**Tracked firefighting robot with water cannon**

**Who needs it, and why**
- Works and city brigades must get a heavy jet into burning halls and tunnels without sending people.
- They need a remote-controlled tracked robot that tows its hose, aims a water cannon and draws electric power from the hose water.

**Water**
- Rated 16 bar; 20 L/s with 10 bar in the hose; 40 m throw.
- Aims from level to 65° and 25° to each side; jet or fog.

**Driving**
- 0.9 m/s.
- Tows 950 N of charged hose on dry level ground.
- Climbs a 25° ramp with the hose uncharged; crosses 150 mm kerbs.

**Power and control**
- 48 V, to suit the brigades' chargers; 2,000 W on board; 0.5 h of driving on battery.
- During 4 h of jetting, the water carries all electrical loads.
- Sends back pictures and gas readings.
- Stops if the radio link fails or a bystander stops it.

**Size and surroundings**
- Passes a 0.8 m doorway.
- In travel position, 2.0 m long and 1.2 m high at most, antennas included.
- 250 kg at most, for the tail lift.
- IP65. Must stay drivable in radiant heat. Stored in unheated garages, so no water may stay in it to freeze.

**Must fit**
- DN80 quick-coupling hose: 80 mm bore, 97 mm collar, 32 mm long, on a 92 mm neck. The hose's claws close behind the collar.
- Nozzle joint G 2½.

**Volume, cost and maker**
- 20 a year, at a build cost of US$25,000 or less.
- The maker is a small sheet-metal and machine shop. Its largest lathe takes 300 mm. There is no budget for moulds or press dies.

The designer's answer:

**1. The jet pushes harder than the robot can grip**

At 8 bar the nozzle gives √(2 × 800,000 / 1,000) = 40 m/s, so 20 L/s needs about 500 mm² and pushes back with 20 × 40 = 800 N. I design for 200 kg, or 1,960 N. Level fire then needs a floor friction of about 0.4; at 20° elevation it needs about a third.

At full hose pressure I take 1,500 N, which needs 0.76, and the robot slides. Ballast to hold that at 0.4 would bring it to 380 kg, far over the limit. So a DN80 butterfly valve throttles by a pressure transmitter: to 800 N, and to 500 N below 20°. The price is flow at low angles: 20 × √(500/800) = 15.8 L/s.

**2. The doorway sends the batteries into the track loops**

The hull is 276 mm wide. Its floor holds two track gearmotors side by side, with the flipper drive ahead of them. Two 90 mm packs beside those drives would widen the robot from 701 to 881 mm, too wide for the door. Each pack therefore hangs in a stainless pod between the wheels, where the room is free and low. The electronics lie above the axles on two trays.

**3. Power from the hose**

A battery alone loses. Four hours at an allowed 200 W takes 800 of its 1,024 Wh and leaves about seven minutes at 2 kW to drive out.

Instead the water passes a turbine on its way to the cannon. A 36 mm throat gives 20 L/s a speed of 19.6 m/s, 92 mm from the shaft, and costs about 2 bar. At 800 rpm the ideal torque is 20 × 0.092 × (19.6 − 7.7) = 22 N m, or 1.8 kW. I count on 800 W after losses, and 390 W at the throttled flow; both are estimates to be tested.

The runner has twelve flat vanes, cut by laser and welded. A cone strainer with 2.5 mm slots protects the nozzle's 3.5 mm gap. A drain valve under the drum opens when pressure falls, against frost. The spray line hangs lower and still needs its own drains. The crew stores the inlet valve open, by its hand override, and must shut it again before the hose is charged, or the jet starts at once.

**4. One casting for drum, throat and outlet**

A welded casing would put many seams under 16 bar, and the curved passages can't be milled from a block. Sand casting in A356 needs only a pattern and one core, which suits 20 a year and the cost aim. It asks for 1.5° draft and 2.5 mm of stock on the joint faces. Each cover carries π/4 × 228² × 1.6 = 65 kN on sixteen M8 screws, 4.1 kN each.

**5. A cannon that bends at two balls**

Offset swivel elbows would put the jet off its axes: 800 N at 100 mm is 80 N m to hold. With two hollow balls in sockets the jet line crosses both axes, so the drives see only weight and friction.

- **Pivots:** 16 bar on a 100.4 mm seal line pushes each socket off with 12.7 kN. Two hardened 16 mm pins share it, at 6,350 / 201 = 32 MPa of shear; their bending and the aluminium round them are still to be worked out.
- **Elevation, 0 to 75°:** about 10 kg at 0.25 m needs 25 N m, and the pivots 12,700 × 0.1 × 0.008 = 10 N m. The worm gearmotor gives 60, which leaves 25 for seal drag.
- **Sweep, ±30°:** a self-locking actuator gives 800 N on at least 70 mm, or 56 N m.
- **Jet to fog:** a third drive slides a sleeve 25 mm.

**6. Steel tracks, because of the fire**

Rubber belts would soften near flames, and their own size would need a mould. I use bought C2050 chain with folded 304 shoes, 45 a side. At a friction of 0.4, bare steel would pull only 1,962 × 0.4 = 785 N, 165 N short of the hose. So a 12.5 mm rubber pad is glued into each shoe and stands 3 mm over the steel, which still drives if the pad burns. Grip remains the robot's main weakness.

Each 51 N m gearmotor drives its axle through 2:1 chain, for 100 N m rated. On a 162 mm pitch radius both tracks pull 1,235 N. The hose needs 950 N, and a 25° ramp 1,962 × sin 25° = 829 N.

A kerb under mid-track could put half the weight on the chain. Lifted 50 mm without support, it would be pulled with 981 × 920 / (4 × 50) = 4.5 kN, over its 4.3 kN rating. An acetal skid from wheel to wheel takes that load into two tubes under the belly and an angle behind each battery.

**7. One drive for both flippers**

To raise the front, flat flippers press with 1,962 × 0.46 / 1.387 = 651 N at the tip, or 304 N m at the shaft. At 228 kg, which the pieces may reach, it is 346 N m. The worm drive gives 365 and locks itself; so thin a margin needs a lift test at the weighed mass. A second drive would let the flippers tilt separately, but it adds 10 kg and another expensive gearbox. The cost aim decides for one.

Either flipper may meet the whole 550 N m peak, so each hub, shaft and key must bear it. It twists a 30 mm shaft with 16 × 550,000 / (π × 30³) = 104 MPa; bending and the keyways' notches have to be added before release.

**8. Steel where keys bear, aluminium around it**

Two keys load a rear wheel's hub with 70 MPa and a flipper's with 195 MPa. Those hubs are 42CrMo4. Dowels spread the torque into the aluminium, at 12 MPa in the wheel and 50 MPa in the flipper plate.

**9. Wires below the deck, water above it**

No water line enters the hull. Two 25.6 V packs in series feed the drivers through fuse, isolator and contactor. Leads run under the deck, and those of the water unit unplug at it. Hoses outside the walls feed two sprays that cool the tracks. The stop button opens the contactor and spring brakes fall; the radio's watchdog does the same. That alone would leave the jet playing, so the same line makes the controller board drive the inlet valve shut: 90° at 15° a second, or 6 s. The board draws its power ahead of the contactor; with the isolator off, only the valve's hand override is left.

The track sprays must draw their water ahead of that valve, or they run dry whenever the jet is off. I still have to work out a port between strainer and valve, for which the coupling's 12 mm flange is too thin, and a hose from there that falls to drains at its low points.

**Making**

- Hull and stands: 3 to 10 mm S355 plate, laser cut, bent and welded, with some sawn bar and tube.
- Deck, lids, rails and trays: 5052 sheet.
- Pod shells, shoes, runner disc and vanes: 304 sheet. Folding 1,800 shoes a year needs no press die.
- Wheels and casing: sand-cast A356, then machined. The wheels are 294 mm across, to suit the lathe. The 8 mm sprocket plates, 333 and 361 mm across, exceed it: laser cut, they need a mill for the relief of their teeth.
- Rear axles, flipper shafts and their hubs: turned 42CrMo4.
- Turbine covers, balls, sockets and nozzle: turned 6061.
- Skids and chain guides: machined acetal plate.
- Track pads: cut from 12.5 mm EPDM sheet, without a mould.
- Bought: motors, gearboxes, generator, chains, bearings, seals, valves, batteries, drivers, radio.

**Assembly and service**

1. Press nuts into the walls; weld and paint the hull.
2. Lower in the flipper drive; fit the four axle units.
3. Fit pods, batteries, skids and track drives.
4. Fit wheels and tracks, glue a pad into each shoe, and fit the flippers. Dowel holes are reamed through both pieces after screwing, so each hub stays with its wheel or plate.
5. Close the deck; bolt on the water unit, built and pressure-tested on the bench.
6. Fit rails, antennas, trays and lids.

Jack bolts outside the hull tension the tracks. The trays lift out through the deck.

**Check**

- Doorway: met, 701 of 800 mm over the flipper bolts.
- Length: met, 1.62 of 2.0 m with flippers up, antennas included; 1.83 m with them flat.
- Height: met, 1.03 of 1.2 m at the antenna tips.
- Mass: to be weighed. The budget is 200 kg; the pieces may come nearer 228, of 250 allowed.
- 16 bar: to be tested.
- 20 L/s: missed below 20° elevation, where it is 15.8 L/s; above that, to be tested. Level, 800 N needs a grip of 800 / 1,962 = 0.41. If the padded shoes hold that on wet floors, the throttling below 20° can go while the pads last, and must return on bare steel; if not, will the buyer take 15.8? Nozzle and turbine use up all 10 bar, so at the flow test shims under the baffle's stem move it outward until 20 L/s pass; the first bar of other losses takes about 0.3 mm of them.
- Throw: to be tested; I estimate 45 m at full flow.
- Aim: range met, 0 to 75° and ±30° against 65° and ±25°; turning against the seals' drag under pressure is to be tested. The elevation drive has about 1.3° of play, which the barrel's weight holds to one side.
- Jet or fog: pattern to be tested.
- Speed: met, 60 rpm × 1.016 m = 1.0 m/s against 0.9.
- Hose and ramp: the torque's 1,235 N exceed each, 950 N and, at 228 kg, 945 N, but not both together. The tracks' own drag must be measured, and stay below the 285 N left. Each needs friction near 0.48, so grip is to be tested; wet smooth floors will defeat it. At the jet's 0.4 both fail, so the pads must hold more; if they burn, the steel still drives, but neither hose nor ramp is sure. It must not tow and jet at once: while the inlet valve is open, the controller bars driving forward, and the robot can only back out.
- Kerbs: to be tested.
- 48 V and 2,000 W: met as nominal ratings, 51.2 V and 1.9 kW of drives and monitor motors, with lamps and electronics besides; the motors' losses come on top. A brigade's charger feeds the packs through the regulator, which takes 20 to 150 V; the buyer must still name its plug.
- Half an hour: to be tested; 1,024 Wh against 1,000 leaves no reserve. But that is every motor at full load. Towing takes 950 × 0.9 = 855 W at the tracks; with all losses I estimate 1.5 kW, or 750 Wh. The measured draw must confirm it, on packs as cold as a winter garage, which then hold less.
- Water power for 4 h: to be tested; while the robot stands, the estimated 390 to 800 W exceed the allowed 200 W. They can't carry the track drives at full power: the packs lend that, and the buyer must say whether it counts.
- Pictures and gas readings: two cameras and two sensor heads are fitted; the radio link is to be tested.
- Stopping: to be tested; the water takes up to 6 s to stop.
- IP65, heat and draining: to be tested; heat is missed with the jet off, until the sprays draw their water ahead of the inlet valve, and draining is missed until the spray line has its drains. The acetal skids and chain guides melt near 170 °C and are the tracks' weak spot in heat. The robot is not explosion-protected as a whole. At 20 % of the lower explosive limit, its gas heads make the controller halt it and warn the operator, who then drives it out.
- Hose and nozzle joints: met, 97/80 mm with the collar 32 mm long on a 92 mm neck, and G 2½.
- Cost: not costed; parts and hours must be priced against the US$25,000 before release. Sand castings, one flipper drive, bought drives and die-free sheet work serve it.

The model that follows doesn't have the sprays' new feed and drains yet. I release nothing until the spray line drains and the sprays run with the jet off, and until tests show that the stop shuts the water, the gas and towing locks work and the shoes grip.

design.py (build123d, millimetres) builds the pieces and their assembly, and ends with product, the parts list, where each made piece names the folder of its shop programs. Its other words: bodies: what moves as one, the first standing still; joins: how the copies of a body hold; joints: a tree, each at 0 in the pose drawn; stops: copies that meet at the end of a range; loops: pins that close a linkage; couples: gears, screws, belts and cables; cables: drawn only; order: each copy with the way it comes from, and how far; show: about six seconds of the product at work; yearly: how many are made in a year; spec: the ratings, loads, sizes and flows of such a product; drives: what moves each axis; tools: tool points with their payload; tolerances: datums, sizes and fits that matter, by piece. Part 1 of 5:

FILE: design.py
"""Water-powered tracked firefighting robot. x is to its right, y forward from the rear axle, z up."""

from functools import cache
from math import acos, asin, atan2, cos, degrees, dist, hypot, pi, radians, sin, tan

from build123d import *


# Fits and standard parts
SEAT, SLIP = 0.01, 0.03  # a k6 bearing seat over its nominal size, and a slip fit under it
LEAD = 0.5  # lead-in chamfer
PITCH = {3: 0.5, 4: 0.7, 5: 0.8, 6: 1.0, 8: 1.25, 10: 1.5, 12: 1.75, 16: 1.5, 20: 1.5}
CLEAR = {3: 3.4, 4: 4.5, 5: 5.5, 6: 6.6, 8: 9.0, 10: 11.0, 12: 13.5}
DOWEL = 8  # ISO 2338 m6, in holes that are reamed H7 through both pieces, once these are screwed together
EDGE_BREAK = 0.3  # on the open edges of cut plate, which are drawn square
CLINCH, STANDOFF_HOLE = {4: 5.4, 5: 6.4, 6: 8.7}, 4.2  # holes for self-clinching nuts and M3 standoffs
WASHERS = {5: (5.3, 10, 1), 6: (6.4, 12, 1.6), 8: (8.4, 16, 1.6), 10: (10.5, 20, 2)}  # ISO 7089
BONDED = {8: (8.7, 14, 1), 10: (10.7, 16, 1.5)}  # sealing washers under screw heads
COUNTERBORE = 11  # for M6 cap screws
PANEL_HOLE = 22.3  # IEC 60947 panel cut-out
DECK_FOAM, DECK_GAP, LID_FOAM, LID_GAP = 2.4, WASHERS[6][2], 1.5, WASHERS[5][2]  # washers in the foam's holes stop its squeeze at a third
KEYS = {20: (6, 6, 3.5, 2.8), 25: (8, 7, 4, 3.3), 30: (8, 7, 4, 3.3)}  # DIN 6885 A by shaft: width, height, depth in the shaft, in the hub

# Hull
WHEELBASE, AXLE_Z = 920, 190
MID_Y = WHEELBASE / 2
PLATE, HULL_BEND = 3, 6
HULL_X, HULL_HALF, FLOOR_HALF = 138, 755, 555
HULL_BOTTOM, HULL_KNEE, HULL_TOP = 108, 336, 400
INNER_X, FLOOR_Z = HULL_X - PLATE, HULL_BOTTOM + PLATE
SLOPE = degrees(atan2(HULL_KNEE - HULL_BOTTOM, HULL_HALF - FLOOR_HALF))
LIP, LIP_BOLTS = 34, (100, 1468)  # of the belly's ends, under the deck
DECK_X, DECK_HALF, DECK_T, DECK_CORNER = 175, 764, 5, 30
DECK_Z = HULL_TOP + DECK_GAP + DECK_T
BOLT_X = 156
# Width, length, rim round the opening, the screws' distance from the edge, their steps across and along
LIDS = {"hatch": (268, 284, 26, 14, 4, 4), "front": (272, 470, 21, 10, 3, 6), "rear": (272, 332, 21, 10, 3, 4)}
LID_YS = {"front": 950, "rear": -100}
NAME_PLATE = (150, 100, 1.2)
FACE_Z, LAMP_X = 370, 80
SIDE_DEVICES = {"Battery meter": (-1, -248, 364), "Start button": (-1, -244, 326), "Isolator": (-1, -190, 352), "Breather": (-1, -144, 364),
                "Charging socket": (1, -240, 345)}  # side, y, z
STOP_BUTTON = (85, -60)  # upright on the rear lid, free for a palm
SPRAY_Y, SPRAY_Z, SPRAY_HOLE = -210, 383, 10.5
HOSE_D, HOSE_HOLE, HOSE_Y, HOSE_Z, HOSE_OFF, HOSE_CLIPS = 8, 12, 633, 360, 8, (-8, 245, 500)  # the track sprays' hoses stay outside the hull
SPRAY_VALVE_X, SPRAY_VALVE_HOLES, SPRAY_INLET_Z, SPRAY_OUTLET_Z, HOSE_TAIL = 20, [(-20, -34), (20, 18)], 9, 30, 26  # on the deck
TRAY_Z, TRAY_X, TRAY_BOLT_X, BRACKET_W = 306, 112, 106, 36
TRAYS = {"front": ((742, 1158), (765, 1130)), "rear": ((-125, 40), (-116, 31))}  # y of their ends and of their screws
RAIL_H, RAIL_FOOT, RAIL_HOLE, RAIL_HOLE_H = 46, 32, 10, 28
FRONT_RAIL, FRONT_RAIL_PITCH = (748, 1184), 68
REAR_RAIL, REAR_RAIL_HOLES = (-252, 52), (-206, -134, -62)
FRONT_RAIL_BOLTS, REAR_RAIL_BOLTS, DECK_BOLTS = (776, 966, 1156), (-232, -98, -10), (250, 390, 670)
REAR_FOOT_Y, FRONT_FOOT_Y, FOOT_W, FOOT_T, FOOT_PITCH = 120, 530, 104, 5, 76
FOOT_BOLTS = [y + s * FOOT_PITCH / 2 for y in (REAR_FOOT_Y, FRONT_FOOT_Y) for s in (-1, 1)]

# Battery pods
POD_Y, POD_Z, POD_L, POD_H, POD_R, POD_DEEP, POD_T, POD_BACK = 472, 195, 474, 236, 24, 120.5, 1, 1.5
POST_D, POST_L = 12, POD_DEEP + 1.6  # the pod is a splash guard, and drains under its cover
POD_FACE = HULL_X + POD_BACK + POST_L
POST_IN = POD_R - (POD_R - POD_T - POST_D / 2) * cos(pi / 4)
POSTS = [(i * (POD_L / 2 - POST_IN), j * (POD_H / 2 - POST_IN)) for i in (-1, 1) for j in (-1, 1)]
BATTERY = (280, 170, 90)
BATTERY_HOLES = [(i * 152, j * 45) for i in (-1, 1) for j in (-1, 1)]
POD_WAYS, POD_WAY_D = [(-200, 65), (200, 65)], 30  # for the glands of the battery leads
POD_HOLES, POD_WINDOW = [(-200, -25), (200, -25)], (250, 150)
GUIDE_L, GUIDE_FLOOR, GUIDE_H, GUIDE_SCREWS = 310, 8, 15, (-125, 0, 125)
CARRIER_L, CARRIER_T, CARRIER_BEND, CARRIER_REACH = 420, 5, 8, 114
POD_STRIP, POD_STRIP_Z, POD_STRIP_RIVETS = (306, 24, 1.5), 109, (-135, 0, 135)

# Skids: distances from the nearer axle, and heights
SKID_W, GROOVE_W, GROOVE_FLARE = 35, 23, (20, 3.5)  # also of the chain guides; the groove passes the chain's pins, and widens toward its ends
SKID_NOSE, SKID_NOSE_ZS, SKID_BACK = 104, (49.5, 53.5), 132
SKID_SOLE, SKID_SOLE_Z, SKID_CHEEK, SKID_CHEEK_Z, SKID_GROOVE = (122, 170), 43.5, (127, 163), 29, (114, 178)
SKID_WAIST, SKID_WAIST_Z, SKID_GRIP, SKID_COUNTERBORE = 300, 65, 12, 18
BEAM, BEAM_WALL, BEAM_HALF, BEAM_HOLE, BEAM_YS = 30, 2, 256, 11, (POD_Y - 265, POD_Y + 265)  # the wide holes let a skid be lined up with its chain
BEAM_Z, BEAM_ACCESS = HULL_BOTTOM - BEAM, 20  # a socket reaches the nut inside the tube, so that only its floor is clamped

# Chains: pitch, roller, inner width, plate height, links
TRACK_CHAIN = (31.75, 10.16, 9.53, 15, 90)  # C2050 with K1 tabs
FLIPPER_CHAIN = (15.875, 10.16, 9.65, 14.7, 104)  # 10B-1
DRIVE_CHAIN = (12.7, 8.51, 7.75, 11.8, 58)  # 08B-1
TRACK_TEETH, FLIPPER_TEETH, TIP_TEETH, AXLE_TEETH, MOTOR_TEETH = 32, 70, 15, 30, 15
LINK_T, TAB_H, TAB_X = 2, 12.8, 15.9
TRACK_X, FLIPPER_CHAIN_X, DRIVE_CHAIN_X = 238, 288, 114
SHOE_L, SHOE_W, SHOE_H, SHOE_T, RIVET_D = 60, 58, 12, 2.5, 5
PAD, PAD_HOLE = (50, 47, 12.5), 10  # it stands 3 over the shoe's steel; its holes clear the rivets' heads
WHEEL_PHASE = 94
TOOTH_RELIEF, RELIEF_ANGLE = 2, 30  # on both faces of a tooth's tip, which so finds a chain that runs 2.7 aside

# Axles: distances from the middle plane
AXLE_D, COLLAR_D = 30, 38
BEARING = (30, 62, 16)  # 6206
AXLE_BEARINGS, WHEEL_BEARINGS = (133, 192), (226, 268)
FLIPPER_BEARING = (30, 62, 25)  # sealed 22206: the flipper axis rests in two of them and in nothing else
COLLAR = (AXLE_BEARINGS[1] + BEARING[2], WHEEL_BEARINGS[0])
FLIPPER_BEARING_AT = COLLAR[0] - FLIPPER_BEARING[2]
HOUSING_END, HOUSING_D, HOUSING_PILOT, HOUSING_FLANGE, HOUSING_FLANGE_T, HOUSING_SCREWS, DOUBLER = 222, 76, 72, 162, 10, (28, 96), (124, 10)
HOUSING_GROOVE = (147, 155, 2.3)  # closed on both sides, so that its O-ring of 3 slides with the housing: 23 % squeeze, 77 % full
DOUBLER_FOOT, DOUBLER_TOP = 160, 96  # widths of the plate behind a front housing
WALL_DOUBLER, WALL_DOUBLER_T, WALL_DOUBLER_CORNER = (-118, 112, 86), 6, (30, 34)  # its rear, front and top from the rear axle
REAR_FACE = HULL_X + WALL_DOUBLER_T
TRACK_TAKE_UP = (-32, 1)  # the rear housings slide so far along y: 2.2 % of wear, or one shoe and its two links
TRACK_JACK_Y, TRACK_JACK_L = 96, 110
SPROCKET_END, WORM_HALF = 101, 56
WHEEL_D = 294
RING_T, RING_BORE, RING_PCD, RING_SCREWS = 8, 264, 280, 8
DISC = (TRACK_X + RING_T / 2, TRACK_X + RING_T / 2 + 14)
WHEEL_HOLE, WHEEL_HOLE_PCD, HUB_D, REAR_HUB_D, REAR_HUB_END, HUB_PCD = 68, 182, 88, 64, 298, 75
FRONT_HUB_END = FLIPPER_CHAIN_X - RING_T / 2
WHEEL_HUB_D, WHEEL_HUB_T, WHEEL_HUB_PCD, WHEEL_DOWEL_L = 46, 8, 66, 24  # the steel hub in a rear wheel
WHEEL_BACK, FRONT_HEEL_D = COLLAR[1] + WHEEL_HUB_T, 76
CAP_D, CAP_T = 58, 6
AXLE_KEYS = {"sprocket": (117, 25, 2), "wheel": (262, 50, 2), "worm": (30, 50, 2), "flipper": (310.5, 50, 2)}  # middle, length and number

# Flippers
FLIPPER_ANGLE, FLIPPER_X, FLIPPER_T, FLIPPER_R, TIP_R = 39, 316, 6, 158, 36  # one drive holds both at one angle
FLIPPER_HOLE, FLIPPER_HOLE_PCD, FLIPPER_PCD = 32, 190, 76
FLIPPER_HUB_D, FLIPPER_HUB_FLANGE, FLIPPER_HUB_END = 50, (92, 10), 338
TIP_HUB, TIP_BORE, TIP_FLANGE, TIP_NECK, TIP_FLATS = 16, 25, (44, 7), 36, 32
TIP_BOLT, TIP_WASHER, TIP_SHIM = 12, (13, 37, 3), (25, 35, 1)  # ISO 7093 and DIN 988
TIP_SHIM_AT, TIP_SHOULDER = FLIPPER_CHAIN_X - TIP_HUB / 2 - 0.2 - TIP_SHIM[2], FLIPPER_CHAIN_X + TIP_HUB / 2 + 0.2
TIP_TAKE_UP = (-4, 14)  # 1.6 % of wear; two links less then bring the axle back by 16.7, for as much again
GUIDE_POSTS = [(235, -62), (235, 62), (385, 0)]

# Track drives
GEAR_X, GEAR_BOX, GEAR_PILOT, GEAR_HOLES, MOTOR_END = 92, 86, 50, 70, 285
OUTPUT_D, OUTPUT_SHOULDER, OUTPUT_END, OUTPUT_THREAD = 20, 7, 35, 16  # from the gearbox's face; its centre hole is tapped M6, to DIN 332
PINION_END, END_WASHER = GEAR_X + OUTPUT_END + 1, (32, 4)  # the sprocket stands past the shaft's end, so that the washer clamps it to the shoulder
CRADLE_T, CRADLE_L, CRADLE_FOOT, CRADLE_TOP, CRADLE_ROWS, CRADLE_PITCH = 5, 120, 89, 240, (26, 64), 50
CRADLE_TAKE_UP, NUT_BAR, JACK_BAR, JACK_Y, JACK_L, CLAMP_TAIL = (-7, 5), (70, 22, 10), (20, 42), 140, 50, (156, 50)
CRADLE_TRAVEL = [own + axle for own, axle in zip(CRADLE_TAKE_UP, TRACK_TAKE_UP)]  # a cradle follows its axle
JACK_X = GEAR_X + CRADLE_T / 2
JACK_HIGH = INNER_X - DOUBLER[1] - JACK_X

# Flipper drive
WORM_FACE, WORM_BOSS, WORM_PCD, WORM_MOTOR = 48, 80, 104, (-290, 60)
TORQUE_ARM, TORQUE_ARM_T, TORQUE_ARM_RS, CROSS_BAR = 200, 6, (64, 16), 20

# Turbine
TURBINE_Y, TURBINE_Z, CASING_R, CASING_HALF, CASING_BORE, CASING_ROOM, CAST_STOCK = 326, 593, 136, 72, 228, 122, 2.5
COVER_T, COVER_PILOT, COVER_PCD, COVER_SCREWS = 11, 8, 250, 16
COVER_X = CASING_HALF + COVER_T
CARTRIDGE_D, CARTRIDGE_PCD, CARTRIDGE_END, CAP_FLANGE, GENERATOR_FLANGE, GENERATOR_PCD = 64, 92, 69, (115, 8), (180, 12), 164
TURBINE_BEARING, BEARING_FLOAT, WAVE_WASHER = (20, 47, 14), 2, (40, 47, 0.5, 2.3)  # 6204; the right one floats against a wave washer that clings in its bore
SEAL_FROM, SEAL_FACE, SEAL_SEAT, SEAL_HEAD_D, SEAL_BOSS, LEAK_ROOM, SLINGER = 26.2, 56, (40, 7), 43, 76, 66, (24, 36, 4)  # mechanical seals
SHAFT_SHOULDER, SHAFT_END, RUNNER_ENDS, RUNNER_BORE = 73, 147, (-25, 20), 25
RUNNER_KEY, GENERATOR_KEY = (0, 32), (125, 32)  # middle and length
RUNNER_HUB_D, RUNNER_DISC, VANES, VANE_R0, VANE_R1, VANE_W, VANE_T = 52, (180, 4), 12, 50, 100, 112, 2.5
THROAT_D, THROAT = 36, [(-115, 69), (-60, 81)]  # 20 L/s leave it at 20 m/s, 92 from the shaft
LIP_SEAL, LIP_SEAL_BOSS, GENERATOR_L = (20, 28, 4), (38, 2), 100  # a lip seal shuts each bearing off from the weather
WEEP_D, WEEP_R, DRAIN, DRAIN_FROM = 3, 28, (4, 2), 20  # let a leak of a seal out before the bearing and the generator
SUMP_R, SUMP_FACE = 135, 24  # seat of the drain valve, under the drum
HANDWHEEL = (88, 10)
INLET_Y, INLET_Z, INLET_BORE, NECK_D, INLET_FLANGE, INLET_PCD, VALVE_L = 112, 643, 80, 106, 134, 116, 50
COUPLING_L, COUPLING_D, SPIGOT_D, RING_D, RING_FROM, RING_TO, STRAINER_AT = 162, 102, 97, 126, 24, 100, 30  # DN80 quick coupling
COUPLING_END, SPIGOT_THREAD, SPIGOT_IN, SPIGOT_GASKET, SPIGOT_GAP = 92, 87.88, 26, (80, 87, 3), 2.5  # G3
SPIGOT_NECK, SPIGOT_COLLAR, RELEASE = 92, 32, 11  # the guard ring slides so far to lift the hose's claws
SPANNER_HOLE, KEY_SLOT = (6.2, 3.5), (8, 54)  # blind holes for a pin spanner in the spigot's neck; width and floor of a key's way along the guard ring
STRAINER_T, STRAINER_CONE, STRAINER_SLOT, STRAINER_ROWS = 3, (38, 14, 80), (2.5, 21), (44, 34, 24)  # radii and length; slots narrower than the nozzle's gap
OUTLET_TILT, OUTLET_D, OUTLET_BORE, OUTLET_BEND, OUTLET_STRAIGHT = 37.5, 96, 64, 60, 90
STAND_T, REAR_LUG, FRONT_LUG, FRONT_STAND_Y = 6, (25, 552), (22, 456), 520  # lugs: x and z of their screws
PORT_Y, PORT_Z, PORT_X, PORT_D, PORT_PITCH = 510, 527, 54, 13.16, 1.337  # G1/4
TAP_Y, TAP_Z, TAP_X, TAP_FACE, TRANSMITTER_L = 486, 517, 44, 24, 55  # the pressure transmitter's own port, from which no water is drawn
TEE_X, GAUGE_X, GAUGE_TILT, GAUGE_D, FEED_D, FEED_WALL, FEED_BEND, FEED_RISE, FEED_Y, UNION_SEAT = 120, 100, 14, 76, 12, 1.5, 28, 22, 650, 18

# Monitor: s runs along the barrel from the elevation axis, n up from it, l to the left
BALL_Y, BALL_Z, ELEVATION, SWEEP_S, SWEEP = 600, 590, 55, 145, 30
BALL_R, BALL_BORE, BALL_SHOULDER, BALL_SPIGOT, BALL_END, BALL_LOCK = 52, 52, 38, 72, 78, 56
SOCKET_D, BODY_D, WATERWAY, EAR_W, EAR_BACK, RIM, FLAT, EAR_FLAT = 124, 104, 56, 36, 17, 6, 50, 58.9
PIVOT_D, BUSH_D, BUSH_L, BUSH_FLANGE, PIVOT_SUNK, SPOT_FACE, FLAT_FROM = 16, 18, 6, (24, 1), 14, 26, 50
LOCK_SCREW, LOCK_DOG, LOCK_SEAT, LOCK_SUNK = (16, 25), (12, 8), 12.2, 6  # ISO 4028; two dogs hold a ball against 5.8 kN at 16 bar
BALL_NOSE, BALL_STEP = 68, 66  # the O-ring sits on a thinner nose, and so passes the lock screws' holes untouched
PIN_D, PIN_JOURNAL, PIN_THREAD, PIN_RELIEF, PIN_L, PIN_HEAD, PIN_FLATS, PIN_COLLAR = PIVOT_D - 0.02, 22, 10, 3.5, 34, (22, 7), 19, 1.5
BODY_END, BARREL_END = SWEEP_S - BALL_SHOULDER, 135
BODY_HOLES, BARREL_HOLES = (74, 98), (72, 98)
NOZZLE_THREAD, NOZZLE_PITCH, NOZZLE_IN, NOZZLE_D, NOZZLE_END, WEB = 75.18, 2.309, 22, 84, 245, (153, 169)  # G2 1/2
NOZZLE_BORE, NOZZLE_GAP, MOUTH, MOUTH_FLARE = 62, 5, 48, 15
NOZZLE_COLLAR, NOTCH_D, NOTCH_R, NOTCHES = 96, 8, 47.5, (0, 90, 180, 270)  # for a hook spanner
BAFFLE_D, BAFFLE_STEM, BAFFLE_END, BAFFLE_SEAT = 43, 18, 244, (17.5, 10)
WEB_PORT, WEB_PORT_R, WEB_PORT_ARC = 12, 17.5, 66
SLEEVE_SEAL, STRIPS, STRIP = 220, (168, 232), (81, 83.96, 5.5)
FORK_HOLE, FORK_PLAY, PIN_REACH = 8.2, 1, 11  # the play takes a plate's tolerance and its paint; the pins are ISO 7379 shoulder screws
SLEEVE, SLEEVE_D, SLEEVE_FLAT, SLEEVE_HOLES, SPRAY_TRAVEL = (141, 255), 112, 54, (201, 237), 25
SPRAY_N, SPRAY_EYES, SADDLE_T, SLEEVE_ARM_T = 135, (-58, 219), 20, 10
SWEEP_ANCHOR, SWEEP_PIN = (100, 120), (90, 235)  # l and s on the elevation body, and on the barrel
FORK_W, ROD_FORK_W, ARM_T, ARM_GRIP, SWEEP_TUBE = 35, 25, 20, 12, 184
LEVER_X, LEVER_T, SQUARE, BRACKET_T, LEVER_FOOT, ELEVATION_PCD = 72, 10, 17, 6, 63, 75
SQUARE_SOCKET = SQUARE + 0.15  # takes the bought square at its largest; the barrel's weight keeps the play on one flank

# Deck fittings
POT_Y, POT_D, POT_BORE, POT_H, POT_FLANGE, POT_PCD, LID_T, POT_FLAT, SENSOR_ZS = -146, 116, 100, 109, 128, 108, 12, 55.5, (33, 84)
POT_FLAT_ZS, LID_PILOT = (12, POT_H - 4), 8
ANTENNA_Y, ANTENNA_Z, ANTENNA_BLOCK, ANTENNA_TILTS, LEAD_WAY = 21, 456, (30, 50, 84), {-1: 37, 1: 35}, 6
GLANDS = {"video antenna": (-95, 215), "control antenna": (95, 215)}
SOCKETS = {"generator": (120, 420), "valve": (125, 200), "elevation": (105, 690), "sweep": (62, 615), "spray": (92, 615), "spray valve": (62, 690),
           "pressure": (125, 455)}
DECK_PLUG, MOTOR_PLUG, BATTERY_PLUG = (16, 34), (23, 44), (14, 26)  # thread and length
SOCKET_STUD, SOCKET_HEX, RECEPTACLE, PLUG_GAP = 6, 4, 10, 2

# Electronics trays: x, y
MODULES = {"Left driver": (-58, 932), "Right driver": (58, 932), "Flipper driver": (58, 1078), "Charge regulator": (-58, 1078), "Bus bar": (0, 932),
           "Converter": (-25, -55), "Radio": (64, -78), "Video sender": (64, -14), "Contactor": (-88, 0), "Fuse box": (-88, -78), "Control fuse": (-24, 20)}
MODULE_SIZES = {"driver": (76, 118, 34), "regulator": (76, 118, 44), "converter": (70, 74, 32), "radio": (60, 70, 24), "contactor": (44, 44, 52), "fuse": (40, 60, 24), "bus": (30, 120, 22), "holder": (20, 44, 24)}
LANE_Z, SIDE_LANE = 391, 106  # cables run under the deck, and rise beside the motors
BOARD, BOARD_CORNER, BOARD_Y, STANDOFF = (170, 110, 1.6), 3, 800, 8
BOARD_HOLES = [(x, y) for x in (-78, -26, 26, 78) for y in (-34, 34)]
PLUGS = {"supply": (-66, -45), "coil": (-48, -45), "stop": (-33, -45), "start": (-18, -45), "rear lamps": (-3, -45), "video": (12, -45), "spray valve": (29, -45), "radio": (47, -45), "drivers": (65, -45),
         "gas": (77, -20), "front lamps": (68, 45), "elevation": (-62, 45), "sweep": (-42, 45), "spray": (-10, 45), "valve": (10, 45), "pressure": (36, 45)}  # on the board


def polar(r, angle, centre=(0, 0)):
    return centre[0] + r * cos(radians(angle)), centre[1] + r * sin(radians(angle))


def ring_of(pcd, count, start=0):
    return [polar(pcd / 2, start + k * 360 / count) for k in range(count)]


def corners(a, b):
    return [(i * a / 2, j * b / 2) for i in (-1, 1) for j in (-1, 1)]


def at(origin, z=(0, 0, 1), x=None):
    """A place: its origin, its z axis and, where that matters, its x axis."""
    return Plane(origin, x or ((1, 0, 0) if abs(z[0]) < 0.9 else (0, 1, 0)), z).location


def outline(points, plane=Plane.XY):
    """A polygon; a third number rounds that corner."""
    with BuildSketch(plane) as sketch:
        Polygon(*[p[:2] for p in points], align=None)
        for u, v, radius in (p for p in points if len(p) > 2):
            fillet(sketch.vertices().sort_by_distance((u, v, 0))[0], radius)
    return sketch.sketch


def turned(points, mode=Mode.ADD):
    """Revolves (r, z) points about Z; a third number chamfers that corner."""
    path = []
    for before, p, after in zip(points[-1:] + points[:-1], points, points[1:] + points[:1]):
        path += [tuple(p[i] + (q[i] - p[i]) * p[2] / dist(p[:2], q[:2]) for i in (0, 1)) for q in (before, after)] if len(p) > 2 else [p]
    revolve(outline(path, Plane.XZ), Axis.Z, mode=mode)


def folded(points, t, radius, x0, x1):
    """Sheet bent about X: (y, z) points of its outer face, turning left at each bend."""
    ways = [atan2(b[1] - a[1], b[0] - a[0]) for a, b in zip(points, points[1:])]
    inner = [polar(t / cos((b - a + pi) % (2 * pi) / 2 - pi / 2), degrees(a + (b - a + pi) % (2 * pi) / 2), p) for p, a, b in zip(points, ways[:1] + ways, ways + ways[-1:])]
    faces = [[side[0], *[(*p, r) for p in side[1:-1]], side[-1]] for side, r in ((points, radius + t), (inner[::-1], radius))]
    extrude(outline(faces[0] + faces[1], Plane.YZ.offset(x0)), x1 - x0, dir=(1, 0, 0))


def rod(d, z0, z1, mode=Mode.ADD):
    with Locations((0, 0, (z0 + z1) / 2)):
        Cylinder(d / 2, abs(z1 - z0), mode=mode)


def block(x0, x1, y0, y1, z0, z1, mode=Mode.ADD):
    with Locations(((x0 + x1) / 2, (y0 + y1) / 2, (z0 + z1) / 2)):
        Box(abs(x1 - x0), abs(y1 - y0), abs(z1 - z0), mode=mode)


def hexagon(across, z0, z1, mode=Mode.ADD):
    with BuildSketch(Plane.XY.offset(z0)) as sketch:
        RegularPolygon(across / 2, 6, major_radius=False)
    extrude(sketch.sketch, z1 - z0, mode=mode)


def drilled(places, d, depth):
    """Holes from each place, into the metal below it."""
    with Locations(*places):
        rod(d, 0, -depth, Mode.SUBTRACT)


def drill_point(d, depth):
    with Locations(Pos(0, 0, -depth) * Rot(180, 0, 0)):
        Cone(d / 2, 0, d / 2 / tan(radians(59)), align=(Align.CENTER, Align.CENTER, Align.MIN), mode=Mode.SUBTRACT)


def tapped(places, d, depth, pitch=None):
    """Blind threads: the tap drill goes two pitches deeper and ends in its point."""
    pitch = pitch or PITCH[d]
    core = round(d - pitch, 1)
    with Locations(*places):
        rod(d, 0, -depth, Mode.SUBTRACT)
        rod(core, 0, -depth - 2 * pitch, Mode.SUBTRACT)
        drill_point(core, depth + 2 * pitch)


def reamed(places, d, depth):
    """Blind holes for dowels; they end in the drill's point."""
    with Locations(*places):
        rod(d, 0, -depth, Mode.SUBTRACT)
        drill_point(d, depth)


def countersunk(places, d, depth):
    """For ISO 10642 screws."""
    with Locations(*places):
        rod(CLEAR[d], 0, -depth, Mode.SUBTRACT)
        Cone(0, 1.12 * d, 1.12 * d, align=(Align.CENTER, Align.CENTER, Align.MAX), mode=Mode.SUBTRACT)


def slotted(points, d, ends, z0, z1, way=0):
    """Slots through sheet that reach from each point to both ends, at the angle way."""
    with BuildSketch(Plane.XY.offset(z0)) as sketch:
        with Locations(*[polar(sum(ends) / 2, way, p) for p in points]):
            SlotCenterToCenter(ends[1] - ends[0], d, rotation=way)
    extrude(sketch.sketch, z1 - z0, mode=Mode.SUBTRACT)


def o_ring_groove(r, z, cord, depth=None):
    """(r, z) points of a radial groove in a spigot of radius r, rising from z: about 20 % squeeze."""
    floor = r - (depth or 0.8 * cord)
    return [(r, z), (floor, z), (floor, z + 1.4 * cord), (r, z + 1.4 * cord)]


def o_ring_rebate(d, z):
    """(r, z) points round the rim of a flange's face at z, for a cord of 2.5: 20 % squeeze."""
    return [(d / 2 - 3.8, z), (d / 2 - 3.8, z + 2), (d / 2, z + 2)]


def on(points, z, flip=False):
    """Places on the face at z, which looks up or, flipped, down."""
    return [Pos(x, y, z) * Rot(180 * flip, 0, 0) for x, y in points]


def keyseat(d, middle, length, count=1, mode=Mode.SUBTRACT):
    """On +X; a second one lies opposite."""
    width, height, sunk, _ = KEYS[d]
    for s in (1, -1)[:count]:
        with BuildSketch(Plane((s * (d / 2 - sunk), 0, middle), (0, 0, 1), (s, 0, 0))) as sketch:
            SlotOverall(length, width)
        extrude(sketch.sketch, height, mode=mode)


def keyway(d, z0, z1, count=1):
    for s in (1, -1)[:count]:
        block(0, s * (d / 2 + KEYS[d][3]), -KEYS[d][0] / 2, KEYS[d][0] / 2, z0, z1, Mode.SUBTRACT)


def teardrop(big, small, length):
    """Two radii and their tangents; the small one lies along X."""
    lean = degrees(acos((big - small) / length))
    hub, tip = [[polar(r, s * lean, (x, 0)) for s in (1, -1)] for r, x in ((big, 0), (small, length))]
    with BuildSketch() as sketch:
        with BuildLine():
            ThreePointArc(hub[0], (-big, 0), hub[1])
            Line(hub[1], tip[1])
            ThreePointArc(tip[1], (length + small, 0), tip[0])
            Line(tip[0], hub[0])
        make_face()
    return sketch.sketch


def pitch_radius(chain, teeth):
    return chain[0] / 2 / sin(pi / teeth)


def tip_radius(chain, teeth):
    return pitch_radius(chain, teeth) + min(0.22 * chain[0], 0.47 * chain[1])


def sprocket(chain, teeth, z=0):
    """Tooth gaps to ISO 606 and ISO 1275, with a roller seat on +X: the seat spans 136 - 90 / teeth degrees, and runs into a crowned flank."""
    r, tip, step = pitch_radius(chain, teeth), tip_radius(chain, teeth), 360 / teeth
    seat, flank, way = chain[1] / 2 + 0.15, 0.13 * chain[1] * (teeth + 2), 180 - (136 - 90 / teeth) / 2
    centre = polar(seat + flank, way, (r, 0))
    start, end = way - 180, degrees(atan2(centre[1], centre[0]) - acos((tip ** 2 - hypot(*centre) ** 2 - flank ** 2) / (2 * hypot(*centre) * flank)))
    half = [polar(flank, a, centre) for a in (start, (start + end) / 2, end)]
    with BuildSketch(Plane.XY.offset(z)) as sketch:
        with BuildLine():
            for k in range(teeth):
                a, b, c, d, e, f = [polar(hypot(*p), k * step + s * degrees(atan2(p[1], p[0]))) for s in (-1, 1) for p in half[::s]]
                ThreePointArc(a, b, c)
                ThreePointArc(c, polar(r - seat, k * step), d)
                ThreePointArc(d, e, f)
                ThreePointArc(f, polar(tip, (k + 0.5) * step), polar(tip, degrees(atan2(a[1], a[0])) + step))
        make_face()
    return sketch.sketch


def plate_wheel(chain, teeth):
    """A sprocket of plate, its teeth relieved on both faces."""
    slope = tan(radians(RELIEF_ANGLE))
    foot, rim = tip_radius(chain, teeth) - TOOTH_RELIEF / slope, tip_radius(chain, teeth) + 1
    extrude(sprocket(chain, teeth), RING_T)
    for z, way in ((0, 1), (RING_T, -1)):
        turned([(foot, z), (rim, z), (rim, z + way * (rim - foot) * slope)], Mode.SUBTRACT)


def chain_loop(chain, teeth, phase, centres=None):
    """The pins of a closed chain round two sprockets, one pin at the angle phase on the first. Without centres it is taut and gives them; with centres its upper run sags."""
    r1, r2 = (pitch_radius(chain, z) for z in teeth)

    def walk(value):
        if centres:
            start, runs = pi / 2 - value, [(r1 * (pi + value), r1), (centres, 0), (r1 * (pi + value), r1), (value * (centres / sin(value) - 2 * r1), r1 - centres / 2 / sin(value))]
        else:
            lean = asin((r1 - r2) / value)
            start, runs = pi / 2 - lean, [(r1 * (pi + 2 * lean), r1), (value * cos(lean), 0), (r2 * (pi - 2 * lean), r2), (value * cos(lean), 0)]
        whole = sum(length for length, _ in runs)

        def point(s):
            s, x, y, way = s % whole, r1 * cos(start), r1 * sin(start), start + pi / 2
            for length, r in runs:
                length, s = min(length, s), max(s - length, 0)
                turn = length / r if r else 0
                chord = 2 * r * sin(turn / 2) if r else length
                x, y, way = x + chord * cos(way + turn / 2), y + chord * sin(way + turn / 2), way + turn
            return x, y

        s = first = r1 * (radians(phase) - start)
        pins = []
        for _ in range(chain[4]):
            pins.append(point(s))
            for _ in range(5):
                s += chain[0] - dist(pins[-1], point(s))
        return pins, s - first - whole

    a = 0.15 if centres else chain[0] * (chain[4] - sum(teeth) / 2) / 2
    b = 0.98 * a
    while abs(miss := walk(b)[1]) > 1e-4:
        a, b = b, b - miss * (b - a) / (miss - walk(a)[1])
    return walk(b)[0], centres or b


def links(pins):
    return [Pos((a[0] + b[0]) / 2, (a[1] + b[1]) / 2) * Rot(0, 0, degrees(atan2(b[1] - a[1], b[0] - a[0]))) for a, b in zip(pins, pins[1:] + pins[:1])]


def far_phase(pins, centres):
    x, y = max(pins)
    return degrees(atan2(y, x - centres))


TRACK_PINS, _ = chain_loop(TRACK_CHAIN, (TRACK_TEETH, TRACK_TEETH), WHEEL_PHASE, WHEELBASE)
FRONT_PHASE = far_phase(TRACK_PINS, WHEELBASE)
FLIPPER_PINS, FLIPPER_L = chain_loop(FLIPPER_CHAIN, (FLIPPER_TEETH, TIP_TEETH), FRONT_PHASE + 180 - FLIPPER_ANGLE)
DRIVE_PINS, GEAR_Y = chain_loop(DRIVE_CHAIN, (AXLE_TEETH, MOTOR_TEETH), WHEEL_PHASE)
SWEEP_REACH = [dist(SWEEP_ANCHOR, polar(hypot(*SWEEP_PIN), degrees(atan2(SWEEP_PIN[1], SWEEP_PIN[0])) + a, (0, SWEEP_S))) for a in (-SWEEP, 0, SWEEP)]


# ---------------------------------------------------------------- Hull

HOUSING_HOLES = corners(*HOUSING_SCREWS)
LIP_HOLES = [(x, y + MID_Y) for x, y in corners(*LIP_BOLTS)]
NUT_BARS = [(s * x, GEAR_Y + sum(CRADLE_TRAVEL) / 2) for s in (-1, 1) for x in CRADLE_ROWS]
CRADLE_BOLTS = [(x, y + s * CRADLE_PITCH / 2) for x, y in NUT_BARS for s in (-1, 1)]
HOSE_HOLES = [(s * BOLT_X, HOSE_Y) for s in (-1, 1)]


def lid_holes(kind):
    w, length, _, inset, across, along = LIDS[kind]
    return [((w - 2 * inset) * (i / across - 0.5), (length - 2 * inset) * (j / along - 0.5)) for i in range(across + 1) for j in range(along + 1) if i in (0, across) or j in (0, along)]


def opening(kind, plane, depth):
    w, length, rim = LIDS[kind][:3]
    with BuildSketch(plane) as sketch:
        RectangleRounded(w - 2 * rim, length - 2 * rim, 15)
    extrude(sketch.sketch, depth, mode=Mode.SUBTRACT)


def hull_side(side):
    """X runs along the hull, Y up, Z outward."""
    def spot(y, z):
        return side * (y - MID_Y), z

    with BuildPart() as part:
        folded([(HULL_BOTTOM, 0), (HULL_TOP, 0), (HULL_TOP, DECK_X - 2 - INNER_X)], PLATE, HULL_BEND, -HULL_HALF, HULL_HALF)
        half = [(FLOOR_HALF, HULL_BOTTOM, HULL_BEND + PLATE), (HULL_HALF, HULL_KNEE, HULL_BEND + PLATE), (HULL_HALF, HULL_TOP)]
        extrude(outline(half + [(-p[0], *p[1:]) for p in half[::-1]]), 50, mode=Mode.INTERSECT)
        for s in (-1, 1):
            extrude(outline([(s * HULL_HALF, 14), (s * HULL_HALF, 40), (s * (HULL_HALF - 26), 40)], Plane.XZ), HULL_TOP, both=True, mode=Mode.SUBTRACT)
        for holes, d in (([(0, 0)], HOUSING_PILOT + 0.4), (HOUSING_HOLES, CLEAR[10])):
            drilled(on([spot(WHEELBASE + y, AXLE_Z + z) for y, z in holes], PLATE), d, PLATE)
            slotted([spot(y, AXLE_Z + z) for y, z in holes], d, sorted(side * y for y in TRACK_TAKE_UP), 0, PLATE)
        with Locations(spot(POD_Y, POD_Z)):
            drilled(on(BATTERY_HOLES + POD_HOLES, PLATE), CLINCH[6], PLATE)
            drilled(on(POD_WAYS, PLATE), 16.3, PLATE)  # for M16 glands
        drilled(on([spot(y, z) for s, y, z in SIDE_DEVICES.values() if s == side], PLATE), PANEL_HOLE, PLATE)
        drilled(on([spot(SPRAY_Y, SPRAY_Z)], PLATE), SPRAY_HOLE, PLATE)
        for ys, d in ((FRONT_RAIL_BOLTS + REAR_RAIL_BOLTS + DECK_BOLTS, CLINCH[6]), (FOOT_BOLTS, CLEAR[8]), ([HOSE_Y], HOSE_HOLE)):
            drilled([at((*spot(y, HULL_TOP), BOLT_X - INNER_X), (0, 1, 0)) for y in ys], d, PLATE)
    return part.part


@cache
def make_hull_side_left():
    return hull_side(-1)


@cache
def make_hull_side_right():
    return hull_side(1)


BELLY = Pos(0, MID_Y, HULL_BOTTOM)
HATCH = at((0, -(HULL_HALF + FLOOR_HALF) / 2, (HULL_KNEE - HULL_BOTTOM) / 2), (0, -sin(radians(SLOPE)), -cos(radians(SLOPE))))


@cache
def make_hull_belly():
    top = HULL_TOP - HULL_BOTTOM
    half = [(FLOOR_HALF, 0), (HULL_HALF, HULL_KNEE - HULL_BOTTOM), (HULL_HALF, top), (HULL_HALF - LIP, top)]
    with BuildPart() as part:
        folded([(-y, z) for y, z in half[::-1]] + half, PLATE, HULL_BEND, -INNER_X, INNER_X)
        opening("hatch", Plane(HATCH), -PLATE)
        drilled([HATCH * p for p in on(lid_holes("hatch"), 0)], CLINCH[5], PLATE)
        drilled(on(corners(*LIP_BOLTS), top), CLINCH[6], PLATE)
        drilled([at((x, s * HULL_HALF, FACE_Z - HULL_BOTTOM), (0, s, 0)) for s in (-1, 1) for x in (-LAMP_X, 0, LAMP_X)], PANEL_HOLE, PLATE)
        drilled(on([(x, y - MID_Y) for x, y in CRADLE_BOLTS], PLATE), CLEAR[8], PLATE)
    return part.part


@cache
def make_axle_doubler():
    """Welded inside the wall and, by its foot, to the floor, it takes the screws of a front housing."""
    (d, t), floor = DOUBLER, FLOOR_Z - AXLE_Z
    with BuildPart() as part:
        extrude(outline([(-DOUBLER_FOOT / 2, floor), (DOUBLER_FOOT / 2, floor), (DOUBLER_TOP / 2, d / 2, 50), (-DOUBLER_TOP / 2, d / 2, 50)]), t)
        drilled([(0, 0, t)], HOUSING_PILOT + 0.4, t)
        drilled(on(HOUSING_HOLES, t), 10, t)
    return part.part


@cache
def make_wall_doubler():
    """Seal-welded outside the wall, under a rear housing, it leads the track's pull past the slots to the belly's seam; X runs forward."""
    (rear, front, top), (back, high), low = WALL_DOUBLER, WALL_DOUBLER_CORNER, HULL_BOTTOM - AXLE_Z
    with BuildPart() as part:
        extrude(outline([(rear + back, low), (front, low), (front, top, 20), (rear, top, 20), (rear, low + high)]), WALL_DOUBLER_T)
        slotted([(0, 0)], HOUSING_PILOT + 0.4, TRACK_TAKE_UP, 0, WALL_DOUBLER_T)
        slotted(HOUSING_HOLES, CLEAR[10], TRACK_TAKE_UP, 0, WALL_DOUBLER_T)
    return part.part


@cache
def make_skid_beam():
    """A square tube under the belly, welded to it near both walls; it backs one end of each skid."""
    with BuildPart() as part:
        with BuildSketch(Plane.YZ):
            RectangleRounded(BEAM, BEAM, 2 * BEAM_WALL)
            RectangleRounded(BEAM - 2 * BEAM_WALL, BEAM - 2 * BEAM_WALL, BEAM_WALL, mode=Mode.SUBTRACT)
        extrude(amount=BEAM_HALF, both=True)
        ends = [(-TRACK_X, 0), (TRACK_X, 0)]
        drilled(on(ends, BEAM / 2), BEAM_ACCESS, BEAM_WALL)
        drilled(on(ends, -BEAM / 2, True), BEAM_HOLE, BEAM_WALL)
    return part.part


@cache
def make_clamp_ring():
    """It slides with a rear housing; its tail carries the jack bar of the drive chain, so that the motor goes with the axle."""
    (d, t), (tail, w) = DOUBLER, CLAMP_TAIL
    with BuildPart() as part:
        extrude(outline([(0, -w / 2), (tail, -w / 2, 5), (tail, w / 2, 5), (0, w / 2)]), t)
        rod(d, 0, t)
        drilled([(0, 0, t)], HOUSING_PILOT + 0.4, t)
        drilled(on(HOUSING_HOLES, t), 10, t)
    return part.part


@cache
def make_cross_bar():
    """Between the walls, it takes the 2.75 kN of the flipper drive's torque arm."""
    with BuildPart() as part:
        Box(2 * INNER_X, CROSS_BAR, CROSS_BAR)
    return part.part


@cache
def make_tray_bracket():
    """X runs from its nut to the wall."""
    w, wall = BRACKET_W / 2, INNER_X - TRAY_BOLT_X
    with BuildPart() as part:
        extrude(outline([(-10, -12, 6), (wall, -w), (wall, w), (-10, 12, 6)]), PLATE)
        drilled([(0, 0, PLATE)], CLINCH[5], PLATE)
    return part.part


def lid_blank(kind, t, hole):
    with BuildSketch() as sketch:
        RectangleRounded(*LIDS[kind][:2], 8)
    extrude(sketch.sketch, t)
    drilled(on(lid_holes(kind), t), hole, t)


@cache
def make_hatch_cover():
    with BuildPart() as part:
        lid_blank("hatch", PLATE, CLEAR[5])
    return part.part


@cache
def make_front_lid():
    with BuildPart() as part:
        lid_blank("front", PLATE, CLEAR[5])
    return part.part


@cache
def make_rear_lid():
    with BuildPart() as part:
        lid_blank("rear", PLATE, CLEAR[5])
        drilled([(STOP_BUTTON[0], STOP_BUTTON[1] - LID_YS["rear"], PLATE)], PANEL_HOLE, PLATE)
        with Locations((0, POT_Y - LID_YS["rear"])):
            drilled([(0, 0, PLATE)], 60, PLATE)
            drilled(on(ring_of(POT_PCD, 4, 45), PLATE), CLEAR[4], PLATE)
    return part.part


def lid_gasket(kind):
    with BuildPart() as part:
        lid_blank(kind, LID_FOAM, WASHERS[5][1] + 0.4)
        opening(kind, Plane.XY, LID_FOAM)
    return part.part


@cache
def make_hatch_gasket():
    return lid_gasket("hatch")


@cache
def make_front_lid_gasket():
    return lid_gasket("front")


@cache
def make_rear_lid_gasket():
    return lid_gasket("rear")


@cache
def make_name_plate():
    with BuildPart() as part:
        with BuildSketch():
            RectangleRounded(*NAME_PLATE[:2], 4)
        extrude(amount=NAME_PLATE[2])
    return part.part


def deck_outline(x, y, corner):
    half = [(x - corner, -y), (x, corner - y), (x, y - corner), (x - corner, y)]
    return outline([(s * u, MID_Y + s * v, 12) for s in (1, -1) for u, v in half])


DECK_HOLES = {6: [(s * BOLT_X, y) for s in (-1, 1) for y in FRONT_RAIL_BOLTS + REAR_RAIL_BOLTS + DECK_BOLTS] + LIP_HOLES, 8: [(s * BOLT_X, y) for s in (-1, 1) for y in FOOT_BOLTS]}


@cache
def make_deck():
    with BuildPart() as part:
        extrude(deck_outline(DECK_X, DECK_HALF, DECK_CORNER), DECK_T)
        for d, holes in DECK_HOLES.items():
            drilled(on(holes, DECK_T), CLEAR[d], DECK_T)
        drilled(on([*GLANDS.values(), *SOCKETS.values(), (-TEE_X, FEED_Y)], DECK_T), 16, DECK_T)  # M16 x 1.5
        drilled(on([(x + SPRAY_VALVE_X, y + FEED_Y) for x, y in SPRAY_VALVE_HOLES], DECK_T), 4, DECK_T)
        drilled(on(HOSE_HOLES, DECK_T), HOSE_HOLE, DECK_T)
        for kind, middle in LID_YS.items():
            opening(kind, Plane((0, middle, 0)), DECK_T)
            drilled(on([(x, y + middle) for x, y in lid_holes(kind)], DECK_T), 5, DECK_T)
    return part.part


@cache
def make_deck_gasket():
    with BuildPart() as part:
        extrude(deck_outline(DECK_X - 2, HULL_HALF, 24), DECK_FOAM)
        extrude(deck_outline(HULL_X + PLATE, HULL_HALF - LIP, 12), DECK_FOAM, mode=Mode.SUBTRACT)
        for d, holes in DECK_HOLES.items():
            drilled(on(holes, DECK_FOAM), WASHERS[d][1] + 0.4, DECK_FOAM)
        drilled(on(HOSE_HOLES, DECK_FOAM), HOSE_HOLE, DECK_FOAM)
    return part.part


def rail(side, ends, holes, bolts, ear=False):
    """X runs along the rail; its foot lies on the deck and its wall stands at Y = 0."""
    wall = Plane((0, 0, 0), (1, 0, 0), (0, -1, 0))
    y0, y1 = ends
    top = [(y1, ANTENNA_Z - DECK_Z + 28, 24), (y1 - 56, ANTENNA_Z - DECK_Z + 28, 24), (y1 - 56, RAIL_H, 3)] if ear else [(y1, RAIL_H, 10)]
    with BuildPart() as part:
        folded([(-RAIL_FOOT, 0), (0, 0), (0, 100)], PLATE, PLATE, *sorted(-side * y for y in ends))
        extrude(outline([(-side * p[0], *p[1:]) for p in [(y0, 0), (y1, 0), *top, (y0, RAIL_H, 10)]], wall), RAIL_FOOT, dir=(0, -1, 0), mode=Mode.INTERSECT)
        drilled([at((-side * y, 0, RAIL_HOLE_H), (0, 1, 0)) for y in holes], RAIL_HOLE, PLATE)
        drilled(on([(-side * y, BOLT_X - DECK_X) for y in bolts], PLATE), CLEAR[6], PLATE)
        if ear:
            drilled([at((-side * ANTENNA_Y, 0, ANTENNA_Z - DECK_Z), (0, 1, 0))], CLEAR[8], PLATE)
    return part.part


@cache
def make_front_rail():
    middle = sum(FRONT_RAIL) / 2
    return rail(1, [y - middle for y in FRONT_RAIL], [(k - 2.5) * FRONT_RAIL_PITCH for k in range(6)], [y - middle for y in FRONT_RAIL_BOLTS])


@cache
def make_rear_rail_left():
    return rail(-1, REAR_RAIL, REAR_RAIL_HOLES, REAR_RAIL_BOLTS, True)


@cache
def make_rear_rail_right():
    return rail(1, REAR_RAIL, REAR_RAIL_HOLES, REAR_RAIL_BOLTS, True)


# ---------------------------------------------------------------- Battery pods

@cache
def make_pod_back():
    with BuildPart() as part:
        with BuildSketch():
            RectangleRounded(POD_L, POD_H, POD_R)
            RectangleRounded(*POD_WINDOW, 20, mode=Mode.SUBTRACT)
        extrude(amount=POD_BACK)
        drilled(on(BATTERY_HOLES + POD_HOLES, POD_BACK), CLEAR[6], POD_BACK)
        drilled(on(POD_WAYS, POD_BACK), POD_WAY_D, POD_BACK)
    return part.part


GUIDE_HOLES = [(TRACK_X - HULL_X - POD_BACK - POD_DEEP / 2, y) for y in GUIDE_SCREWS]


@cache
def make_pod_half():
    with BuildPart() as part:
        folded([(-POD_L / 2, POD_H / 2), (-POD_L / 2, 0), (POD_L / 2, 0), (POD_L / 2, POD_H / 2)], POD_T, POD_R - POD_T, -POD_DEEP / 2, POD_DEEP / 2)
        drilled(on(GUIDE_HOLES, POD_T), CLINCH[4], POD_T)  # for the chain guide's nuts above, and the skid's screws below
    return part.part


@cache
def make_pod_post():
    with BuildPart() as part:
        rod(POST_D, 0, POST_L)
        tapped([(0, 0, POST_L)], 6, 12)
    return part.part


@cache
def make_pod_cover():
    with BuildPart() as part:
        with BuildSketch():
            RectangleRounded(POD_L + 6, POD_H + 6, POD_R + 3)
        extrude(amount=PLATE)
        drilled(on(POSTS, PLATE), CLEAR[6], PLATE)
        drilled(on([(x, POD_STRIP_Z) for x in POD_STRIP_RIVETS], PLATE), RIVET_D + 0.2, PLATE)
    return part.part

@cache
def make_pod_strip():
    """It guards the cover's top edge against the shoes."""
    with BuildPart() as part:
        with BuildSketch():
            RectangleRounded(*POD_STRIP[:2], 3)
        extrude(amount=POD_STRIP[2])
        drilled(on([(x, 0) for x in POD_STRIP_RIVETS], POD_STRIP[2]), RIVET_D + 0.2, POD_STRIP[2])
    return part.part


@cache
def make_skid_carrier():
    """An angle behind and under the battery: it leads a kerb's load from the skid to the hull's wall, past the pod's skin."""
    floor, top, wide, narrow = POD_T - POD_H / 2, BATTERY[1] / 2, CARRIER_L / 2, BATTERY_HOLES[-1][0] + 16
    half = [(wide, floor), (wide, floor + 24, 10), (narrow, floor + 66, 10), (narrow, top, 8)]
    with BuildPart() as part:
        folded([(floor, CARRIER_REACH), (floor, 0), (top, 0)], CARRIER_T, CARRIER_BEND, -wide, wide)
        extrude(outline(half + [(-p[0], *p[1:]) for p in half[::-1]]), CARRIER_REACH, mode=Mode.INTERSECT)
        drilled(on(BATTERY_HOLES, CARRIER_T), CLEAR[6], CARRIER_T)
        drilled([at((x, floor, TRACK_X - HULL_X - POD_BACK), (0, -1, 0)) for x in GUIDE_SCREWS], CLINCH[4], CARRIER_T)
    return part.part


def groove_flank(x0, x1):
    (run, out), w = GROOVE_FLARE, GROOVE_W / 2
    return [(x0, w + out), (x0 + run, w), (x1 - run, w), (x1, w + out)]


def chain_groove(x0, x1, z0, z1):
    """Along X; its flanks lead the track's chain."""
    flank = groove_flank(x0, x1)
    extrude(outline(flank + [(x, -y) for x, y in flank[::-1]], Plane.XY.offset(z0)), z1 - z0, dir=(0, 0, 1), mode=Mode.SUBTRACT)


SKID_GROOVES = [sorted(s * (MID_Y - y) for y in SKID_GROOVE) for s in (-1, 1)]


@cache
def make_skid():
    """It reaches from wheel to wheel, so that a kerb pulls the chain with 1.5 kN at most. Beside each wheel its sole is 8 over the chain, and two cheeks lead that onto the teeth; X runs forward."""
    under = [(SKID_BACK, BEAM_Z), (SKID_NOSE, SKID_NOSE_ZS[1]), (SKID_NOSE, SKID_NOSE_ZS[0]), (SKID_SOLE[0], SKID_SOLE_Z, 10), (SKID_CHEEK[0], SKID_CHEEK_Z, 3), (SKID_CHEEK[1], SKID_CHEEK_Z, 3),
             (SKID_SOLE[1], SKID_SOLE_Z, 10), (SKID_WAIST, SKID_WAIST_Z, 40)]
    bed = [(POD_L / 2 + 8, BEAM_Z), (POD_L / 2 - 12, POD_Z - POD_H / 2, 40)]
    points = [(s * (MID_Y - p[0]), *p[1:]) for s in (-1, 1) for p in under[::-s]] + [(POD_Y - MID_Y + s * p[0], *p[1:]) for s in (1, -1) for p in bed[::s]]
    with BuildPart() as part:
        extrude(outline(points, Plane.XZ), SKID_W / 2, both=True)
        for ends in SKID_GROOVES:
            chain_groove(*ends, SKID_CHEEK_Z, SKID_SOLE_Z)
        countersunk(on([(POD_Y - MID_Y + x, 0) for x in GUIDE_SCREWS], SKID_WAIST_Z, True), 4, BEAM_Z - SKID_WAIST_Z)
        seats = on([(y - MID_Y, 0) for y in BEAM_YS], BEAM_Z - SKID_GRIP, True)
        drilled(seats, CLEAR[8], SKID_GRIP)
        with Locations(*seats):
            rod(SKID_COUNTERBORE, 0, BEAM_Z, Mode.SUBTRACT)
    return part.part


@cache
def make_chain_guide():
    """A channel on the pod: it carries the sag of the track's upper run, and keeps that in line with the teeth."""
    with BuildPart() as part:
        with BuildSketch():
            RectangleRounded(GUIDE_L, SKID_W, 1)
        extrude(amount=GUIDE_H)
        chain_groove(-GUIDE_L / 2, GUIDE_L / 2, GUIDE_FLOOR, GUIDE_H)
        countersunk(on([(x, 0) for x in GUIDE_SCREWS], GUIDE_FLOOR), 4, GUIDE_FLOOR)
    return part.part


# ---------------------------------------------------------------- Running gear; Z is the distance from the middle plane

def housing_blank(face, shoulder):
    """As turned: its flange lies on face, and its inner bearing against shoulder."""
    bore, groove, end = BEARING[1] / 2, COLLAR[0], AXLE_BEARINGS[0] - 3
    with BuildPart() as part:
        turned([(bore - 4, end), (HOUSING_PILOT / 2, end, 1), (HOUSING_PILOT / 2, face), (HOUSING_FLANGE / 2, face, LEAD), (HOUSING_FLANGE / 2, face + HOUSING_FLANGE_T, 1),
                (HOUSING_D / 2, face + HOUSING_FLANGE_T, 1), (HOUSING_D / 2, HOUSING_END, 1), (bore, HOUSING_END, 1), (bore, groove + 2.15), (bore + 1.5, groove + 2.15), (bore + 1.5, groove), (bore, groove),
                (bore, shoulder), (bore - 4, shoulder)])  # H7 seat for 6206 and 22206; DIN 472 groove
    return part.part


def housing(face, shoulder):
    blank, (inner, outer, deep) = housing_blank(face, shoulder), HOUSING_GROOVE
    with BuildPart() as part:
        add(blank)
        turned([(inner / 2, face), (outer / 2, face), (outer / 2, face + deep), (inner / 2, face + deep)], Mode.SUBTRACT)
        drilled(on(HOUSING_HOLES, face + HOUSING_FLANGE_T), CLEAR[10], HOUSING_FLANGE_T)
    return part.part


@cache
def make_bearing_housing():
    return housing(REAR_FACE, AXLE_BEARINGS[0])


@cache
def make_flipper_housing():
    return housing(HULL_X, FLIPPER_BEARING_AT)


def spacer(outer, inner, length, bored=True):
    with BuildPart() as part:
        edge = [0.3] * bored
        turned([(inner / 2, 0, *edge), (outer / 2, 0, 0.3), (outer / 2, length, 0.3), (inner / 2, length, *edge)])
    return part.part


@cache
def make_axle_inner_spacer():
    return spacer(37, AXLE_D + 0.2, AXLE_BEARINGS[1] - AXLE_BEARINGS[0] - BEARING[2])


@cache
def make_axle_outer_spacer():
    return spacer(BEARING[1] - 0.2, 55, AXLE_BEARINGS[1] - AXLE_BEARINGS[0] - BEARING[2])


@cache
def make_wheel_inner_spacer():
    return spacer(37, AXLE_D + 0.2, WHEEL_BEARINGS[1] - WHEEL_BEARINGS[0] - BEARING[2])


@cache
def make_wheel_outer_spacer():
    return spacer(BEARING[1] - 0.2, 55, WHEEL_BEARINGS[1] - WHEEL_BEARINGS[0] - BEARING[2])


@cache
def make_rear_axle():
    slip, seat, z0, z1 = (AXLE_D - SLIP) / 2, (AXLE_D + SEAT) / 2, SPROCKET_END + 1, REAR_HUB_END - 1
    with BuildPart() as part:
        turned([(0, z0), (slip, z0, 1), (slip, AXLE_BEARINGS[0] - 1), (seat, AXLE_BEARINGS[0]), (seat, COLLAR[0]), (COLLAR_D / 2, COLLAR[0], 1), (COLLAR_D / 2, COLLAR[1], LEAD), (slip, COLLAR[1]),
                (slip, z1, 1), (0, z1)])  # k6 for 6206
        keyseat(AXLE_D, *AXLE_KEYS["sprocket"])
        keyseat(AXLE_D, *AXLE_KEYS["wheel"])
        tapped(on([(0, 0)], z0, True) + on([(0, 0)], z1), 10, 22)
    return part.part


@cache
def make_flipper_shaft():
    slip, seat, clip, z1 = (AXLE_D - SLIP) / 2, (AXLE_D + SEAT) / 2, FLIPPER_BEARING_AT, FLIPPER_HUB_END - 1
    with BuildPart() as part:
        turned([(0, 2), (slip, 2, 1), (slip, clip - 1.6), (14.3, clip - 1.6), (14.3, clip), (seat, clip), (seat, COLLAR[0]), (COLLAR_D / 2, COLLAR[0], 1), (COLLAR_D / 2, COLLAR[1], LEAD), (seat, COLLAR[1]),
                (seat, FRONT_HUB_END), (slip, FRONT_HUB_END + 1), (slip, z1, 1), (0, z1)])  # k6 for 22206 and 6206; DIN 471 groove
        keyseat(AXLE_D, *AXLE_KEYS["worm"])
        keyseat(AXLE_D, *AXLE_KEYS["flipper"])
        tapped([(0, 0, z1)], 10, 22)
    return part.part


def wheel_disc(heel, back):
    """The half section from the hub's inner end, over the rim, to the foot of its outer end."""
    pilot = RING_BORE / 2 - 0.15
    return [(heel / 2, back, LEAD), (HUB_D / 2 + 4, DISC[0] - 2), (pilot, DISC[0] - 2, LEAD), (pilot, DISC[0]), (WHEEL_D / 2, DISC[0], LEAD), (WHEEL_D / 2, DISC[1], 1.5), (HUB_D / 2, DISC[1], 4)]


def wheel_holes():
    drilled(on(ring_of(WHEEL_HOLE_PCD, 6), DISC[1]), WHEEL_HOLE, 30)
    tapped(on(ring_of(RING_PCD, RING_SCREWS), DISC[0], True), 5, 9.5)


WHEEL_DOWELS, WHEEL_SCREWS = ring_of(WHEEL_HUB_PCD, 4), ring_of(WHEEL_HUB_PCD, 4, 45)


@cache
def make_wheel_hub():
    """Two keys pass the drive's peak into its steel at 70 MPa, and four dowels on into the cast wheel at 12."""
    r, bore = (WHEEL_HUB_D - SLIP) / 2, AXLE_D / 2
    with BuildPart() as part:
        turned([(bore, COLLAR[1], LEAD), (HUB_D / 2, COLLAR[1], LEAD), (HUB_D / 2, WHEEL_BACK, LEAD), (r, WHEEL_BACK), (r, REAR_HUB_END, 1), (bore, REAR_HUB_END, LEAD)])
        keyway(AXLE_D, COLLAR[1], REAR_HUB_END, AXLE_KEYS["wheel"][2])
        countersunk(on(WHEEL_SCREWS, COLLAR[1], True), 6, WHEEL_HUB_T)
        drilled(on(WHEEL_DOWELS, WHEEL_BACK), DOWEL, WHEEL_HUB_T)
    return part.part
